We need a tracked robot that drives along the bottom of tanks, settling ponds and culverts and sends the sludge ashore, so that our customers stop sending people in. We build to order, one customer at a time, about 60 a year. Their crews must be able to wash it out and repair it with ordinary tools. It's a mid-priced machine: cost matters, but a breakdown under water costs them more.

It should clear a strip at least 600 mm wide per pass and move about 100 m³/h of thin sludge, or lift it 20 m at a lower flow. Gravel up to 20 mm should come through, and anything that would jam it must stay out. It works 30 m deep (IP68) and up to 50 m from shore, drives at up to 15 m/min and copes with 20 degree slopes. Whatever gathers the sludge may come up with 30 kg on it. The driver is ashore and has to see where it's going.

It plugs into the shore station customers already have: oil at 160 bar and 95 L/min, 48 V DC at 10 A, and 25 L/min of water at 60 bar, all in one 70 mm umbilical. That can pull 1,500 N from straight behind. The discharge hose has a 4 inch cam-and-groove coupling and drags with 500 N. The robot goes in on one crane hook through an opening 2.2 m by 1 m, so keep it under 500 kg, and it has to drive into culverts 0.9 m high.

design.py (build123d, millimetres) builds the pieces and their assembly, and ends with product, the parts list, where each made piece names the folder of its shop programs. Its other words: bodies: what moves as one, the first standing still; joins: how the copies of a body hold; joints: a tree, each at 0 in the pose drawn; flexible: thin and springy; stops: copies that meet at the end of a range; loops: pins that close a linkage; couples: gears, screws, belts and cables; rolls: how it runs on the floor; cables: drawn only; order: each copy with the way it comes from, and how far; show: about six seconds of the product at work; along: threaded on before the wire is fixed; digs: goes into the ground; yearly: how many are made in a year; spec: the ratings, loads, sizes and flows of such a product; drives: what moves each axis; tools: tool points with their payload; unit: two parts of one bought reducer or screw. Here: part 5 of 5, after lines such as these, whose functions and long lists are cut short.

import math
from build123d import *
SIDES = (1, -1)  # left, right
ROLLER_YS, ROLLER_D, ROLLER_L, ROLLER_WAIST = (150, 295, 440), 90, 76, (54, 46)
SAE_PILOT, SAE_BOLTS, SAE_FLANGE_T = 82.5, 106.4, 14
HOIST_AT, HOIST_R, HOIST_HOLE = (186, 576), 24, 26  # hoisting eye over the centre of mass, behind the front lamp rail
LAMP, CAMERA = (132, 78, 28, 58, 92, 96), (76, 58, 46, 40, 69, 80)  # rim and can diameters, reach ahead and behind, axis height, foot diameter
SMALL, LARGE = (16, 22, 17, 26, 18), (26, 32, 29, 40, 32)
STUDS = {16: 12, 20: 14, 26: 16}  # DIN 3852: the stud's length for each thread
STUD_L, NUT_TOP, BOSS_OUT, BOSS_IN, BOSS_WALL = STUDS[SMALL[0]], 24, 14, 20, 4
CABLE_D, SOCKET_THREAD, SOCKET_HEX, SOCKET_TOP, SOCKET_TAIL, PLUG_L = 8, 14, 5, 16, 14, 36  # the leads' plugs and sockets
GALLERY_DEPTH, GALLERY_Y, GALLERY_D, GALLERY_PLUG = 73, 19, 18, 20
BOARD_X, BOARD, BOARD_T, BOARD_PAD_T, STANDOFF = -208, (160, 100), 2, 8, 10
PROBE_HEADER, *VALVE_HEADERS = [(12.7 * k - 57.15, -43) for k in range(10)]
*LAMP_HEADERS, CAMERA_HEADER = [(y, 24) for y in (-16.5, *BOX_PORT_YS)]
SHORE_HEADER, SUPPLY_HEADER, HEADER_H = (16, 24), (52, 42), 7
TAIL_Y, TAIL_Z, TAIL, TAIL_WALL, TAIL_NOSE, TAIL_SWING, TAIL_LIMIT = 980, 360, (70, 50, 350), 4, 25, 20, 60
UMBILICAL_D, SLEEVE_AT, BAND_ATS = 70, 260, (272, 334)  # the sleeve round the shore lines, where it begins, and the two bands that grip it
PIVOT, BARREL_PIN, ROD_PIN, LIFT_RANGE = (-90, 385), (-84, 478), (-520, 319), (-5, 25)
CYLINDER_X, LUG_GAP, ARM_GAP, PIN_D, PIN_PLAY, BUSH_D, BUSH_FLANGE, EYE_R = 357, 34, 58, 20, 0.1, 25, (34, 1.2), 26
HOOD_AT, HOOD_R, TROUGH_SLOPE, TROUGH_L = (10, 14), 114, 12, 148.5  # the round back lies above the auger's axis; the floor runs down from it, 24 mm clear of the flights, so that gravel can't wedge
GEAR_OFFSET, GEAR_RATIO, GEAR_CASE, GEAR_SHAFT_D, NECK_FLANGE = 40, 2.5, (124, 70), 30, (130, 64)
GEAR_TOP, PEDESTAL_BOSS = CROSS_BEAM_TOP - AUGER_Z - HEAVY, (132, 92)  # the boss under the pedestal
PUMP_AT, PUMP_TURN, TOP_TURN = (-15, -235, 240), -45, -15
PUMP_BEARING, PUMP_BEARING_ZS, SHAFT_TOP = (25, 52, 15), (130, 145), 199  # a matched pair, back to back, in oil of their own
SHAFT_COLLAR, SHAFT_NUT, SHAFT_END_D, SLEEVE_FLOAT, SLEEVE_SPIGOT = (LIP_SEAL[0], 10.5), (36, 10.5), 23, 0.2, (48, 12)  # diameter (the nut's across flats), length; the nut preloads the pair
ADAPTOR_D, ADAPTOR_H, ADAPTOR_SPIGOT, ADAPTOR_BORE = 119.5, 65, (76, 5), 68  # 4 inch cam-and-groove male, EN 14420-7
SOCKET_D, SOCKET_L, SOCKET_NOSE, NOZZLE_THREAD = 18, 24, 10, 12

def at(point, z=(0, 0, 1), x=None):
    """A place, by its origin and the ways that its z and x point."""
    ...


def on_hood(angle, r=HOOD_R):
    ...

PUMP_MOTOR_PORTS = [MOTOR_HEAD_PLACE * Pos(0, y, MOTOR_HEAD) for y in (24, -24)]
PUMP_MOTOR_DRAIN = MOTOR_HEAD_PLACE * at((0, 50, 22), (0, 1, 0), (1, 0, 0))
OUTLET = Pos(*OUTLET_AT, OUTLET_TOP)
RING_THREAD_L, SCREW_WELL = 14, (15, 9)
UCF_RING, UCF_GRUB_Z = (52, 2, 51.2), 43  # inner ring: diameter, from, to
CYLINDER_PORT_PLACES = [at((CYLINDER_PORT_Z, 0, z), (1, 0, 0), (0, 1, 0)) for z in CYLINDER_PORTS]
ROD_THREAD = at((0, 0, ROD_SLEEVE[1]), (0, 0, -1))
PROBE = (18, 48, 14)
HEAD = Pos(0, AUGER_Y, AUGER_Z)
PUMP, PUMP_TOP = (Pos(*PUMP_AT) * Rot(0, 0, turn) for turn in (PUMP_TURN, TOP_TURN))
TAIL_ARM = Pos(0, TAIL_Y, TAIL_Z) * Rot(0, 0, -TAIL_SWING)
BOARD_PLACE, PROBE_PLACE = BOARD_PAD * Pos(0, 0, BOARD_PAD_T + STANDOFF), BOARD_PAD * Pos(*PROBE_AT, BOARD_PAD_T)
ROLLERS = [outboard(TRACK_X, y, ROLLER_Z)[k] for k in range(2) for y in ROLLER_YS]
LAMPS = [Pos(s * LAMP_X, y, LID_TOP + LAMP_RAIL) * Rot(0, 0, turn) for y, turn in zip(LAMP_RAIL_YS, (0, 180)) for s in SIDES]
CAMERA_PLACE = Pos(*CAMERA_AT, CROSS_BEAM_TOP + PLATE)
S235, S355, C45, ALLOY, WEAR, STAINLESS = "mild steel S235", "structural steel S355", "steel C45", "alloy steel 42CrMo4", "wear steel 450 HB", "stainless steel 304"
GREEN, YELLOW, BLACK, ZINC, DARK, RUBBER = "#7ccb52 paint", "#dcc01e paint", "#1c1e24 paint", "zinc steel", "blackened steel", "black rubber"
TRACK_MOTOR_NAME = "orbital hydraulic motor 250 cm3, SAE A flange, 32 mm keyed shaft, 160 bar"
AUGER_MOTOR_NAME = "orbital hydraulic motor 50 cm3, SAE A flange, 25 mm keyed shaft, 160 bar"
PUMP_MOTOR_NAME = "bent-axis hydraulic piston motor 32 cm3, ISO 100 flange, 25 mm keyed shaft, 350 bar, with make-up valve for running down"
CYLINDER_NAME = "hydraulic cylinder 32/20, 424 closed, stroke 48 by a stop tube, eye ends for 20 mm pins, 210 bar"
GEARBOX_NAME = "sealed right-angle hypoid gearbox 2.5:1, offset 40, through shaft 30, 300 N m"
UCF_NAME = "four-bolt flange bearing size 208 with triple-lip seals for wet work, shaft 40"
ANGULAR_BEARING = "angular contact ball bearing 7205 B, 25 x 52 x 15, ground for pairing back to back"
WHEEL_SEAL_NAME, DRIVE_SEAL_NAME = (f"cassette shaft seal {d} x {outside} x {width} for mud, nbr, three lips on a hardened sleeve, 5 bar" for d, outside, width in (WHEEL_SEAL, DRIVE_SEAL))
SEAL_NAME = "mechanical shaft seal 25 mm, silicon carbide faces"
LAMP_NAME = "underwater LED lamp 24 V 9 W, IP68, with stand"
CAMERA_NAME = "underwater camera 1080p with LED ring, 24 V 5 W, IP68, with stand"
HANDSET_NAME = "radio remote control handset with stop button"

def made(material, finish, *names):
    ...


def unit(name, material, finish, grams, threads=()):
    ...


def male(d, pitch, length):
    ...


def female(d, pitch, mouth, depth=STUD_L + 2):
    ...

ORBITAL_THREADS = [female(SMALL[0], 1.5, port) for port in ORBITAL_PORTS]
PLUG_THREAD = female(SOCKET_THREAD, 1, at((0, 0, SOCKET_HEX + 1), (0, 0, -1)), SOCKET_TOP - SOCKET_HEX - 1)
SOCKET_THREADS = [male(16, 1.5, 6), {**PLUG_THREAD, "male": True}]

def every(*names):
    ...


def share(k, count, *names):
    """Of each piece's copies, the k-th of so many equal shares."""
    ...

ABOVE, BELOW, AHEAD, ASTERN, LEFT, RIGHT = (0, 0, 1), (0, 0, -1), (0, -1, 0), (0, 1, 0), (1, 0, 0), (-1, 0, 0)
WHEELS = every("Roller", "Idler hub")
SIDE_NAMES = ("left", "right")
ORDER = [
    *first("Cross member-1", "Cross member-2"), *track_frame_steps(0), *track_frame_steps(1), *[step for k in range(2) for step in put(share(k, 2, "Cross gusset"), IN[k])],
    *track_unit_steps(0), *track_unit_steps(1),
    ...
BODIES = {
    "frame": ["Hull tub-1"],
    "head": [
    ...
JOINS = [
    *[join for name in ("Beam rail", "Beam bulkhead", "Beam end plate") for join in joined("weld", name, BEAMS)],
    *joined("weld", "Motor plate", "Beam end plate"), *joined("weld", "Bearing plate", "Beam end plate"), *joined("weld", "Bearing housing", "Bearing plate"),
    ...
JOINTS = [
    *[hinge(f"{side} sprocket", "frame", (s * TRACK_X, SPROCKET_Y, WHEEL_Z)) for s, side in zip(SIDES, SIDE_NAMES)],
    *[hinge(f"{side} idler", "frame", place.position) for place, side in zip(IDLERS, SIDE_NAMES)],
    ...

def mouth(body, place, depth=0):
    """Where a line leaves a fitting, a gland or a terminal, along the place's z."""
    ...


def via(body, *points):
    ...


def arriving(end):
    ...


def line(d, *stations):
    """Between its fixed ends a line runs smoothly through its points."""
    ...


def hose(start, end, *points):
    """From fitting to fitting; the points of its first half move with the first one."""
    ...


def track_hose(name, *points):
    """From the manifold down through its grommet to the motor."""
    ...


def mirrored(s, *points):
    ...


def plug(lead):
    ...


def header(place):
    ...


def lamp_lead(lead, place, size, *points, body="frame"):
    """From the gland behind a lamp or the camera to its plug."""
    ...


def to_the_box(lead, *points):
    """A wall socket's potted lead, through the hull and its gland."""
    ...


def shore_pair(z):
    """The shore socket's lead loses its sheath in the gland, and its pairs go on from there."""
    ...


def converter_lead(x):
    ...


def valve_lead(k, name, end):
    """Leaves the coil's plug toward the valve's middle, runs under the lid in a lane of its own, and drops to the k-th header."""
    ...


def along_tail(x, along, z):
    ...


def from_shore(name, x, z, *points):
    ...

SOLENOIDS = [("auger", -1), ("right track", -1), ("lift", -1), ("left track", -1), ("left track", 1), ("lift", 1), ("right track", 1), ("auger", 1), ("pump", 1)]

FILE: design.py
# Oil: the shore station holds 160 bar and gives up to 95 L/min, through supply, return and drain. The 50 m umbilical is DN25, and DN19 from the tail arm on.
#   At work the pump takes 70 L/min, the auger 19 and the tracks 2. The umbilical then loses 8 bar out and back, and the whips, fittings and galleries 5.
#   The pump's regulator, its 11 mm ways and its hoses take 14 bar more, and a proportional valve with its 6 mm ways 13: every drive has 130 bar or more.
#   The regulator sets the pump's speed and holds it when the impeller draws air, so the other drives keep their pressure; its motor's make-up valve lets it run down.
#   The controller shares out the 95 L/min: the pump has its 70 first, and auger and tracks, which could take 26 and 10, share the other 25.
#   The double counterbalance valve locks both sides of the cylinders, and opens one only as far as oil is fed to the other: the head stays where it is set, and sinks as slowly as it rises.
#   At its 200 bar the rod sides hold 1670 N m, which is the head's weight and 3.4 kN against the scraper, more than the tracks grip; the bases hold 2740 N m.
#   No hose end lies in the valve box. Oil from a valve's face is seen by the leak probe and let out by the relief valve. The case drain goes ashore by itself.
# Water: 25 L/min at 60 bar ashore, through left pipe, spray bar and right pipe; about 12 bar is left at the twelve nozzles.
# 48 V DC, 10 A fused in the shore cabinet, through the shore cable (2 x 1.5 mm2, RS-485 and video pairs) and its plug to the converter: 42 V is left at 5 A.
# 24 V DC, 15 A from the converter to the driver board and its 10 A fuse; 8 A at most are drawn:
#   nine valve solenoids, 1.25 A each, five at a time: one MOSFET, pulsed for the proportional ones, one lead and one header each
#   four lamps, 0.4 A each: one MOSFET; each has a 0.75 A resettable fuse, a header, a wall socket and a plug
#   camera, 0.2 A: always on, with a resettable fuse of its own; its video pair is looped through to the shore cable
# 5 V, 0.1 A from the board's regulator: controller, RS-485 transceiver and the leak probe.
# The stop buttons on handset and cabinet drop the 48 V and the station's motor: every valve springs shut.
# The loops to the cylinders' bases are 340 long, so that they bend on three diameters or more at full lift
# These loops and the pump motor's three are high-flex two-braid hose of a third of the SAE bend radius: DN19 280 bar and 80 mm, DN8 40 mm
CABLES = [
    hose("outer pump A", "motor pump A", (-175, -171, 523), (-181, -180, 526), (-224, -279, 530), (-229, -331, 548), (-219, -376, 590), (-191, -388, 660),
         (-134, -312, 734), (-118, -269, 737)),
    hose("outer pump return", "motor pump return", (-220, -134, 554), (-228, -142, 555), (-281, -190, 557), (-315, -242, 574), (-322, -297, 616), (-275, -328, 690),
         (-209, -298, 726), (-192, -283, 728)),
    hose("outer drain", "motor drain", (-182, -148, 480)),
    hose("outer auger A", "motor auger A", (140, -152, 480), (114, -324, 406), (222, -446, 378), (208, -572, 354), (138, -598, 370)),
    hose("outer auger B", "motor auger B", (136, -160, 446), (114, -332, 384), (202, -460, 372), (186, -538, 360), (138, -568, 354)),
    *[hose(f"outer {side} rod", f"cylinder {side} rod", *mirrored(s, (244, -150, 484), (284, -244, 490))) for s, side in zip(SIDES, SIDE_NAMES)],
    *[hose(f"outer {side} base", f"cylinder {side} base", *mirrored(s, (238, -88, 526), (218, -128, 526), (236, -222, 512), (294, -240, 510))) for s, side in zip(SIDES, SIDE_NAMES)],
    *[hose(f"{side} pipe", f"{side} bar", *mirrored(s, (414, -120, 520), (422, -194, 410), (422, -254, 284), (420, -350, 244), (416, -440, 260))) for s, side in zip(SIDES, SIDE_NAMES)],
    track_hose("left track A", (92, 626, 383), (117, 656, 385), (145, 678, 373), (165, 690, 349)),
    track_hose("left track B", (75, 653, 386), (114, 679, 394), (176, 717, 369)),
    track_hose("right track A", (-114, 645, 388), (-134, 677, 388), (-160, 712, 367)),
    track_hose("right track B", (-146, 615, 380), (-161, 646, 380), (-175, 668, 371), (-190, 688, 346)),
    hose("manifold auger A", "inner auger A", (66, 262, 402), (121, 176, 428)),
    hose("manifold auger B", "inner auger B", (48, 248, 380), (106, 164, 384)),
    hose("manifold lift A", "inner left base", (242, 346, 382), (279, 285, 400)),
    hose("manifold lift B run", "inner left rod", (146, 229, 376), (192, 164, 383)),
    hose("manifold lift A run", "inner right base", (126, 263, 396), (91, 232, 430), (-90, 219, 455), (-208, 175, 448)),
    hose("manifold lift B", "inner right rod", (-60, 287, 348), (-66, 280, 350), (-160, 178, 371)),
    hose("manifold pump A", "inner pump A"),
    hose("manifold pump return", "inner pump return"),
    hose("manifold supply", "inner supply", (-191, 679, 387), (-147, 728, 403)),
    hose("manifold return", "inner return", (142, 725, 421)),
    hose("inner drain", "inner shore drain", (-211, 221, 396), (-244, 461, 376), (-222, 603, 397), (-80, 689, 478)),
    from_shore("outer supply", 0, -17, (-3, 1018, 443), (8, 1069, 426)),
    from_shore("outer return", 0, 17, (5, 1062, 470), (17, 1095, 457)),
    from_shore("outer shore drain", -23, 0, (-65, 1009, 482), (-8, 1129, 429)),
    from_shore("water inlet", 23, 0, (211, 841, 487), (61, 908, 586), (39, 1041, 561), (82, 1140, 443)),
    line(UMBILICAL_D, along_tail(0, SLEEVE_AT, 0), along_tail(0, TAIL[2], 0), *via("tail", (160, 1415, 385), (265, 1520, 185), (590, 1385, 55), (845, 1290, 35))),
    line(CABLE_D, plug("shore"), *via("frame", (166, 955, 534), (292, 1052, 550), (177, 1125, 488), (114, 1164, 453)), along_tail(21, SLEEVE_AT, 21)),
    lamp_lead("front left lamp", LAMPS[0], LAMP, (202, 250, 664), (146, 178, 650), (152, 50, 600), (216, -32, 562)),
    lamp_lead("front right lamp", LAMPS[1], LAMP, (-206, 250, 646), (-162, 174, 616), (-204, 62, 600), (-268, -28, 558)),
    lamp_lead("rear right lamp", LAMPS[3], LAMP, (-236, 520, 590), (-216, 400, 558), (-194, 190, 600), (-214, 40, 580), (-226, -50, 484), (-214, -72, 426)),
    lamp_lead("rear left lamp", LAMPS[2], LAMP, (204, 578, 640), (164, 638, 616), (184, 790, 604), (230, 910, 562)),
    lamp_lead("camera", CAMERA_PLACE, CAMERA, (-228, -300, 400), (-194, -150, 410), body="head"),
    line(5.5, *to_the_box("front left lamp", (240, 200, 485), (0, 281, 510), (-273, 288, 503), (-343, 365, 492)), arriving(header(LAMP_HEADERS[1]))),
    line(5.5, *to_the_box("front right lamp", (-319, 218, 480), (-364, 372, 484), (-327, 427, 487)), arriving(header(LAMP_HEADERS[2]))),
    line(5.5, *to_the_box("rear right lamp", (-291, 219, 380), (-371, 401, 460), (-330, 460, 484)), arriving(header(LAMP_HEADERS[3]))),
    line(5.5, *to_the_box("camera", (-228, 123, 349), (-300, 220, 360), (-377, 429, 436), (-336, 493, 480)), arriving(header(CAMERA_HEADER))),
    line(5.5, *to_the_box("rear left lamp", (324, 644, 500), (351, 507, 490)), *via("frame", (159, 398, 506), (60, 368, 513), (-127, 380, 518), (-204, 430, 504)), arriving(header(LAMP_HEADERS[0]))),
    line(CABLE_D, *to_the_box("shore", (130, 692, 504), (310, 638, 486), (346, 536, 488))),
    line(4, shore_pair(-2), *via("frame", (227, 500, 467)), arriving(converter_lead(14))),
    line(4, shore_pair(2), *via("frame", (164, 544, 506), (60, 566, 514), (-129, 560, 517), (-203, 514, 503)), arriving(header(SHORE_HEADER))),
    line(5, converter_lead(-14), *via("frame", (166, 554, 486), (58, 575, 510), (-126, 571, 513), (-227, 540, 500)), arriving(header(SUPPLY_HEADER))),
    *[valve_lead(k, *solenoid) for k, solenoid in enumerate(SOLENOIDS)],
    line(4, mouth("frame", PROBE_PLACE * at((0, -PROBE[1] / 2, PROBE[2] / 2), AHEAD)), *via("frame", (-144, 364, 438), (-140, 372, 509), (-164, 410, 470)), arriving(header(PROBE_HEADER))),
]

product = {
    "name": "Tracked sludge dredging robot",
    "yearly": 60,
    "pieces": {
        **made(S235, GREEN, "Left track beam", "Right track beam", "Beam rail", "Beam bulkhead", "Beam end plate", "Cross member", "Cross gusset", "Hatch", "Fork bar",
               "Fork yoke", "Hull tub", "Front wall", "Rear wall", "Hull frame", "Deck", "Hull bearer", "Belly cover", "Lug doubler", "Box post", "Converter pad", "Board pad", "Lid",
               "Lamp rail", "Lifting eye", "Tail lug", "Tail arm", "Tail hoop", "Clamp pad", "Hood", "End plate", "Screen", "Screen tab", "Screen lug",
               "Arm web", "Cross beam front", "Cross beam rear", "Pedestal", "Pedestal boss", "Pedestal cheek", "Camera plate", "Duct side", "Duct floor", "Pump seat", "Auger flange",
               "Auger tube", "Left flight", "Right flight"),
        **made(S355, GREEN, "Motor plate", "Bearing plate", "Bearing housing", "Bearing cap", "Pivot lug", "Small port boss", "Large port boss", "Tail stop",
               "Tail boss", "Arm plate", "Auger stub", "Hoist web", "Box floor", "Box side", "Box end", "Box flange"),
        **made(C45, BLACK, "Roller"),
        **made(C45, ZINC, "Roller axle", "Idler axle"),
        **made(S355, BLACK, "Idler hub", "Idler disc"),
        **made(WEAR, BLACK, "Sprocket"),
        **made(ALLOY, BLACK, "Sprocket hub"),
        **made("phosphor bronze", "bronze", "Pivot bush"),
        **made("aluminium 6061-T6", "aluminium", "Manifold", "Outlet adaptor", "Box lid"),
        **made("FR4", "#1c6b3a plastic", "Driver board"),
        **made("rubber NBR", "#d8d8d8 rubber", "Lid gasket"),
        **made("rubber NBR", RUBBER, "Box gasket", "Manifold gasket"),
        **made("felt", "grey felt", "Filter mat", "Eye collar"),
        **made(STAINLESS, "stainless steel", "Side pipe", "Spray bar", "Nozzle socket", "Pump shaft"),
        **made(WEAR, GREEN, "Scraper"),
        **made(ALLOY, ZINC, "Arm pin", "Cylinder pin", "Drive flange"),
        **made("cast iron", YELLOW, "Volute", "Pump cover", "Impeller"),
        **made(WEAR, "bright steel", "Wear plate"),
        **made(C45, "bright steel", "Coupling", "Bearing sleeve"),
        **made(S355, YELLOW, "Motor flange", "Seal plate"),
        "Hatch screw": {"bought": "ISO4017 M5x8", "finish": GREEN},
        "Roller screw": {"bought": "ISO4762 M8x25", "finish": ZINC},
        "Idler circlip": {**unit("bore circlip DIN 472 42 x 1.75, groove 44.5 x 1.85", "spring steel", DARK, 5.4), "flexible": True},
        "Wheel bearing inner ring": {"bought": "BEARING 6004"},
        "Wheel bearing outer ring": {"bought": "BEARING 6004"},
        "Wheel circlip": {**unit("shaft circlip DIN 471 20 x 1.2, groove 19 x 1.3", "spring steel", DARK, 1.3), "flexible": True},
        "Wheel seal": unit(WHEEL_SEAL_NAME, "rubber", RUBBER, 18),
        "Wheel seal sleeve": unit(WHEEL_SEAL_NAME, "stainless steel", "stainless steel", 12),
        "Idler screw": {"bought": "ISO4017 M10x25", "finish": ZINC},
        "Adjuster rod": {"bought": "ROD M16x280", "finish": ZINC},
        "Adjuster nut": {"bought": "ISO4032 M16", "finish": ZINC},
        "Sprocket screw": {"bought": "ISO4762 M8x25", "finish": ZINC},
        "Drive seal": unit(DRIVE_SEAL_NAME, "rubber", RUBBER, 20),
        "Drive seal sleeve": unit(DRIVE_SEAL_NAME, "stainless steel", "stainless steel", 16),
        "Drive bearing inner ring": {"bought": "BEARING 6205"},
        "Drive bearing outer ring": {"bought": "BEARING 6205"},
        "Drive circlip": {**unit("shaft circlip DIN 471 25 x 1.2, groove 23.9 x 1.3", "spring steel", DARK, 1.8), "flexible": True},
        "Housing circlip": {**unit("bore circlip DIN 472 52 x 2, groove 55 x 2.15", "spring steel", DARK, 8.8), "flexible": True},
        "Cap O-ring": {"bought": "ORING 49x2"},
        "Cap screw": {"bought": "ISO10642 M6x16", "finish": GREEN},
        "Track motor": unit(TRACK_MOTOR_NAME, "cast iron", BLACK, 7000, ORBITAL_THREADS),
        "Track motor shaft": unit(TRACK_MOTOR_NAME, "steel", "bright steel", 800),
        "Track motor washer": unit("spring lock washer M12, DIN 127 B, 12.2 x 21.1 x 2.5", "spring steel", ZINC, 4.4),
        "Track motor screw": {"bought": "ISO4762 M12x30", "finish": ZINC},
        "Track": unit("rubber track 150 x 72 x 31, endless belt with steel cores", "rubber", RUBBER, 14000),
        "Hull bolt": {"bought": "ISO4017 M10x25", "finish": ZINC},
        "Hull nut": {"bought": "ISO7040 M10", "finish": ZINC},
        "Flush plug": unit("screw plug DIN908 M26x1.5 with seal", "steel", ZINC, 76, [male(LARGE[0], 1.5, STUDS[LARGE[0]])]),
        "Breather": unit("flat sintered breather M26x1.5, 25 microns", "stainless steel", "stainless steel", 75, [male(LARGE[0], 1.5, STUDS[LARGE[0]])]),
        "Hose grommet": unit("slit rubber grommet, nbr, bore 17, for a 25 mm hole, 5 mm panel", "rubber", RUBBER, 4),
        "Belly screw": {"bought": "ISO4017 M6x12", "finish": "stainless steel"},
        "Wall socket": unit("keyed underwater bulkhead socket, 4 poles, M16 x 1.5, with potted lead, IP68 at 3 bar", "brass", "nickel-plated", 30, SOCKET_THREADS),
        "Lead plug": unit("keyed underwater cable plug, 4 poles, with locking nut, IP68 at 3 bar", "brass", "nickel-plated", 30, [PLUG_THREAD]),
        "Shore socket": unit("keyed underwater bulkhead socket, 6 poles, 10 A, M16 x 1.5, with potted lead, IP68 at 3 bar", "brass", "nickel-plated", 30, SOCKET_THREADS),
        "Shore plug": unit("keyed underwater cable plug, 6 poles, 10 A, with locking nut, IP68 at 3 bar", "brass", "nickel-plated", 30, [PLUG_THREAD]),
        "Box lid washer": {"bought": "ISO7089 M6", "finish": "stainless steel"},
        "Box lid screw": {"bought": "ISO4017 M6x25", "finish": "stainless steel"},
        "Post screw": {"bought": "ISO4762 M8x20", "finish": "stainless steel"},
        "Relief valve": unit("overpressure relief valve M16 x 1.5, opens outward at 0.5 bar", "stainless steel", "stainless steel", 45, [male(SMALL[0], 1.5, STUD_L)]),
        "Gland": unit("brass cable gland M16 x 1.5, cable 5 to 9 mm, IP68 at 5 bar", "brass", "nickel-plated", 25, [male(16, 1.5, 6)]),
        "Manifold screw": {"bought": "ISO4017 M6x20", "finish": ZINC},
        "Gallery plug": unit("screw plug DIN908 M20x1.5 with seal", "steel", ZINC, 38, [male(GALLERY_PLUG, 1.5, STUDS[GALLERY_PLUG])]),
        "Port plug": unit("screw plug DIN908 M16x1.5 with seal", "steel", ZINC, 22, [male(16, 1.5, 12)]),
        "Pump valve": unit("proportional flow regulator valve ISO 4401-05, pressure-compensated, 0 to 75 L/min, 210 bar, 24 V 30 W", "cast iron", "grey paint", 4200),
        "Track valve": unit("4/3 proportional valve ISO 4401-03, load-compensated, closed centre, 5 L/min, 315 bar, 24 V 30 W", "cast iron", "grey paint", 2000),
        "Auger valve": unit("4/3 proportional valve ISO 4401-03, load-compensated, closed centre, 27 L/min, 315 bar, 24 V 30 W", "cast iron", "grey paint", 2000),
        "Lift valve": unit("4/3 solenoid valve ISO 4401-03, A and B to return at rest, 0.4 mm inlet orifice, 315 bar, 24 V 30 W", "cast iron", "grey paint", 2000),
        "Counterbalance valve": unit("double counterbalance sandwich valve ISO 4401-03 in lines A and B, leak-free, set to 200 bar, pilot ratio 4.5", "steel", ZINC, 1300),
        "Valve screw": {"bought": "ISO4762 M5x50", "finish": DARK},
        "Lift valve screw": {"bought": "ISO4762 M5x90", "finish": DARK},
        "Pump valve screw": {"bought": "ISO4762 M6x90", "finish": DARK},
        "Leak probe": unit("optical liquid level sensor for water and oil, 5 V", "PC", "black plastic", 15),
        "Probe screw": {"bought": "ISO4762 M5x20", "finish": ZINC},
        "Converter": unit("potted DC converter, 30 to 60 V in, 24 V 15 A out, short-circuit proof", "aluminium", "aluminium", 300),
        "Converter screw": {"bought": "ISO4762 M5x12", "finish": ZINC},
        "Board standoff": unit("hexagon standoff M3 x 10, male and female", "brass", "brass", 2, [male(3, 0.5, 6), female(3, 0.5, Pos(0, 0, STANDOFF), 7)]),

        "Board support": unit("nylon hexagon standoff M3 x 10, male and female", "PA6", "white plastic", 0.3, [male(3, 0.5, 6)]),
        "Board screw": {"bought": "ISO7045 M3x8"},
        "Lid washer": {"bought": "ISO7089 M8", "finish": DARK},
        "Lid screw": {"bought": "ISO4017 M8x20", "finish": DARK},
        "Lamp": unit(LAMP_NAME, "stainless steel", "stainless steel", 950),
        "Lamp mask": unit(LAMP_NAME, "PC", "black plastic", 15),
        "Lamp screw": {"bought": "ISO4017 M5x12", "finish": DARK},
        "Handset": unit(HANDSET_NAME, "PA6", "#1d2422 plastic", 1500),
        "Handset grip": unit(HANDSET_NAME, "TPE", "#b23a48 plastic", 40),
        "Handset stop": unit(HANDSET_NAME, "PA6", "#c0281e plastic", 10),
        "Band clamp": {**unit("heavy worm-drive band clamp, 20 wide, 100 to 120 mm", "stainless steel", "stainless steel", 90), "flexible": True},
        "Clamp half": unit("pipe clamp DIN 3015-1, group 3, for 20 mm pipe", "PP", "#0d8a6a plastic", 12),
        "Clamp cap": unit("cover plate DIN 3015-1, group 3", "steel", ZINC, 32),
        "Clamp screw": {"bought": "ISO4762 M6x45", "finish": DARK},
        "Nozzle": unit("brass jet nozzle M12 x 1.5, 1 mm", "brass", "brass", 45, [male(NOZZLE_THREAD, 1.5, 10)]),
        "Screen screw": {"bought": "ISO7045 M6x12", "finish": "stainless steel"},
        "Scraper bolt": {"bought": "ISO4017 M8x25", "finish": "stainless steel"},
        "Scraper nut": {"bought": "ISO7040 M8", "finish": "stainless steel"},
        "Camera": unit(CAMERA_NAME, "stainless steel", "stainless steel", 700),
        "Camera mask": unit(CAMERA_NAME, "PC", "black plastic", 5),
        "Pin circlip": {**unit("shaft circlip DIN 471 20 x 1.2, groove 19 x 1.3", "spring steel", DARK, 1.3), "flexible": True},
        "Cylinder barrel": unit(CYLINDER_NAME, "steel", BLACK, 1900, [female(SMALL[0], 1.5, port) for port in CYLINDER_PORT_PLACES]),
        "Cylinder rod": unit(CYLINDER_NAME, "steel", "chrome", 620, [{**female(16, 1.5, ROD_THREAD, 24), "male": True}]),
        "Cylinder rod end": unit(CYLINDER_NAME, "steel", BLACK, 1220, [female(16, 1.5, ROD_THREAD, 28)]),
        "Gearbox case": unit(GEARBOX_NAME, "cast iron", GREEN, 5200, [female(12, 1.75, Pos(s * SAE_BOLTS / 2, GEAR_OFFSET, GEAR_TOP), 20) for s in SIDES]),
        "Gearbox wheel": unit(GEARBOX_NAME, "steel", "bright steel", 1800),
        "Gearbox pinion": unit(GEARBOX_NAME, "steel", "bright steel", 800),
        "Auger motor": unit(AUGER_MOTOR_NAME, "cast iron", "#27559b paint", 5900, ORBITAL_THREADS),
        "Auger motor shaft": unit(AUGER_MOTOR_NAME, "steel", "bright steel", 480),
        "Auger motor screw": {"bought": "ISO4762 M12x55", "finish": DARK},
        "Auger screw": {"bought": "ISO4017 M8x16", "finish": "stainless steel"},
        "Flange bearing": unit(UCF_NAME, "cast iron", GREEN, 1620),
        "Flange bearing ring": unit(UCF_NAME, "bearing steel", "bright steel", 280, [female(8, 1.25, at((UCF_RING[0] / 2, 0, UCF_GRUB_Z), (1, 0, 0)), 6)]),
        "Grub screw": {"bought": "ISO4026 M8x8", "finish": "stainless steel"},
        "Bearing bolt": {"bought": "ISO4017 M14x40", "finish": DARK},
        "Bearing washer": {"bought": "ISO7089 M14", "finish": DARK},
        "Bearing nut": {"bought": "ISO4032 M14", "finish": DARK},
        "Seat screw": {"bought": "ISO4762 M10x35", "finish": ZINC},
        "Adaptor O-ring": {"bought": "ORING 104x2"},
        "Adaptor screw": {"bought": "ISO4762 M6x20", "finish": "stainless steel"},
        "Cover O-ring": {"bought": "ORING 199x3"},
        "Cover screw": {"bought": "ISO4017 M8x25", "finish": "stainless steel"},
        "Oil plug": unit("socket plug M10 x 1, taper thread, 8 long", "steel", YELLOW, 4, [male(10, 1, 7)]),
        "Lip seal": unit("rotary shaft seal 32 x 45 x 7, nbr, pressure type, 5 bar", "rubber", RUBBER, 10),
        "Seal plate O-ring": {"bought": "ORING 136x2"},
        "Seal plate screw": {"bought": "ISO4762 M5x16", "finish": "stainless steel"},
        "Pump bearing inner ring": unit(ANGULAR_BEARING, "bearing steel", "bright steel", 45),
        "Pump bearing outer ring": unit(ANGULAR_BEARING, "bearing steel", "bright steel", 85),
        "Shaft nut": unit("all-metal self-locking hexagon nut M25 x 1.5, 36 across flats, 10.5 high, turned to order", "steel", "bright steel", 50, [female(PUMP_BEARING[0], 1.5, Pos(0, 0, SHAFT_NUT[1]), SHAFT_NUT[1])]),
        "Seal seat": unit(SEAL_NAME, "silicon carbide", "dark grey", 20),
        "Seal head": unit(SEAL_NAME, "stainless steel", "stainless steel", 70),
        "Impeller key": unit("parallel key DIN6885 A 6 x 6 x 28, steel C45", "steel C45", "bright steel", 7.5),
        "Coupling key": unit("parallel key DIN6885 A 8 x 7 x 25, steel C45", "steel C45", "bright steel", 10),
        "Impeller washer": unit("shaft end washer 8.4 x 32 x 3", "stainless steel", "stainless steel", 18),
        "Impeller screw": {"bought": "ISO4017 M8x25", "finish": "stainless steel"},
        "Neck O-ring": {"bought": "ORING 82x2"},
        "Motor O-ring": {"bought": "ORING 104x2"},
        "Neck screw": {"bought": "ISO4762 M8x30", "finish": DARK},
        "Lifting ring": unit("swivel lifting ring M8 with pear link", "stainless steel", "stainless steel", 80, [male(8, 1.25, RING_THREAD_L - 4)]),
        "Pump motor": unit(PUMP_MOTOR_NAME, "cast iron", "#8b8782 paint", 9000, [female(SMALL[0], 1.5, PUMP_MOTOR_DRAIN), *[female(LARGE[0], 1.5, port, STUDS[LARGE[0]] + 2) for port in PUMP_MOTOR_PORTS]]),
        "Pump motor shaft": unit(PUMP_MOTOR_NAME, "steel", "bright steel", 450),
        "Pump motor screw": {"bought": "ISO4017 M10x30", "finish": "stainless steel"},
        "Small hose end": unit("hydraulic hose end DN8 with M16 x 1.5 stud, straight, 250 bar", "steel", ZINC, 75, [male(SMALL[0], 1.5, STUD_L)]),
        "Small elbow": unit("hydraulic hose end DN8 with M16 x 1.5 stud, 90 degree elbow, 250 bar", "steel", ZINC, 95, [male(SMALL[0], 1.5, STUD_L)]),
        "Tee": unit("hydraulic run tee with M16 x 1.5 stud and two hose ends DN8, 250 bar", "steel", ZINC, 170, [male(SMALL[0], 1.5, STUD_L)]),
        "Large hose end": unit("hydraulic hose end DN19 with M26 x 1.5 stud, straight, 210 bar", "steel", ZINC, 230, [male(LARGE[0], 1.5, STUDS[LARGE[0]])]),
        "Large elbow": unit("hydraulic hose end DN19 with M26 x 1.5 stud, 90 degree elbow, 210 bar", "steel", ZINC, 320, [male(LARGE[0], 1.5, STUDS[LARGE[0]])]),
    },
    "bodies": BODIES,
    "joins": JOINS,
    "joints": JOINTS,
    "stops": [{"joint": "tail", "at": TAIL_SWING - s * TAIL_LIMIT, "between": ["Tail arm-1", stop]} for s, stop in zip(SIDES, every("Tail stop"))],
    "loops": [{"between": [f"{side} rod", "head"], "at": [s * CYLINDER_X, *ROD_PIN], "axis": LEFT} for s, side in zip(SIDES, SIDE_NAMES)],
    "couples": [
        {"follows": "auger pinion", "drive": "auger", "ratio": GEAR_RATIO, "between": ["Gearbox pinion-1", "Gearbox wheel-1"], "unit": True},
        *[{"follows": f"{side} idler", "drive": f"{side} sprocket", "between": [f"Idler disc-{k + 1}", f"Sprocket-{k + 1}"], "belt": f"Track-{k + 1}"} for k, side in enumerate(SIDE_NAMES)],
        *[{"follows": f"roller {r + 1}", "drive": f"{SIDE_NAMES[k]} sprocket", "between": [WHEELS[r], f"Sprocket-{k + 1}"], "belt": f"Track-{k + 1}"}
          for r in range(len(ROLLERS)) for k in [r // len(ROLLER_YS)]],
    ],
    "rolls": {"along": AHEAD, "wheels": [[f"{side} sprocket", f"Sprocket-{k + 1}"] for k, side in enumerate(SIDE_NAMES)]},
    "drives": [
        *[{"joint": f"{side} sprocket", "by": share(k, 2, "Track motor", "Track motor shaft"), "rated": 400, "peak": 500, "speed": 114, "brake": True} for k, side in enumerate(SIDE_NAMES)],
        {"joint": "lift", "by": ["Cylinder barrel-1", "Cylinder rod-1"], "rated": 880, "peak": 1180, "speed": 8, "brake": True},
        {"joint": "auger", "by": ["Auger motor-1", "Auger motor shaft-1"], "rated": 200, "peak": 250, "speed": 1200},
        {"joint": "impeller", "by": ["Pump motor-1", "Pump motor shaft-1"], "rated": 60, "peak": 75, "speed": 13200},
    ],
    "tools": [{"on": "Hood-1", "at": list(HEAD.position), "payload_kg": 30}],
    "digs": ["Scraper-1", "Screen-1", "Hood-1"],
    "cables": CABLES,
    "order": ORDER,
    "show": [
        {"move": {"lift": 22}, "seconds": 1.5},
        {"move": {"roll": 400}, "seconds": 1.5},
        {"move": {"lift": 0, "auger": 360, "impeller": 1080}, "seconds": 1.5},
        {"move": {"roll": 700, "auger": 1440, "impeller": 4320}, "seconds": 2.5, "steady": True},
    ],
    "spec": {
        "grams": 400000, "volts": 48, "ip": 68,
        "loads": [
            {"on": "Hoist web-1", "newtons": 13200, "way": ABOVE, "at": [0, HOIST_AT[0], HOIST_AT[1] + HOIST_HOLE / 2]},  # twice the 670 kg that it weighs full of water
            {"on": "Lifting eye-1", "newtons": 4200, "way": ABOVE},  # the rear eye only steadies it, or lifts its stern
            {"on": "Tail arm-1", "newtons": 1500, "way": list(Plane(TAIL_ARM).y_dir)},
            {"on": "Outlet adaptor-1", "newtons": 500, "way": ASTERN},  # the slurry hose drags
            {"in": "Volute-1", "bar": 3}, {"in": "Box lid-1", "bar": 3},  # the depth presses on the box as hard from outside
        ],
        "flows": [{"of": "water", "bar": 3, "in": [PUMP_AT[0], *on_hood(-10, HOOD_R + 15)], "out": list((PUMP * OUTLET * Pos(0, 0, ADAPTOR_H - 10)).position), "bore": 38}],
    },
}
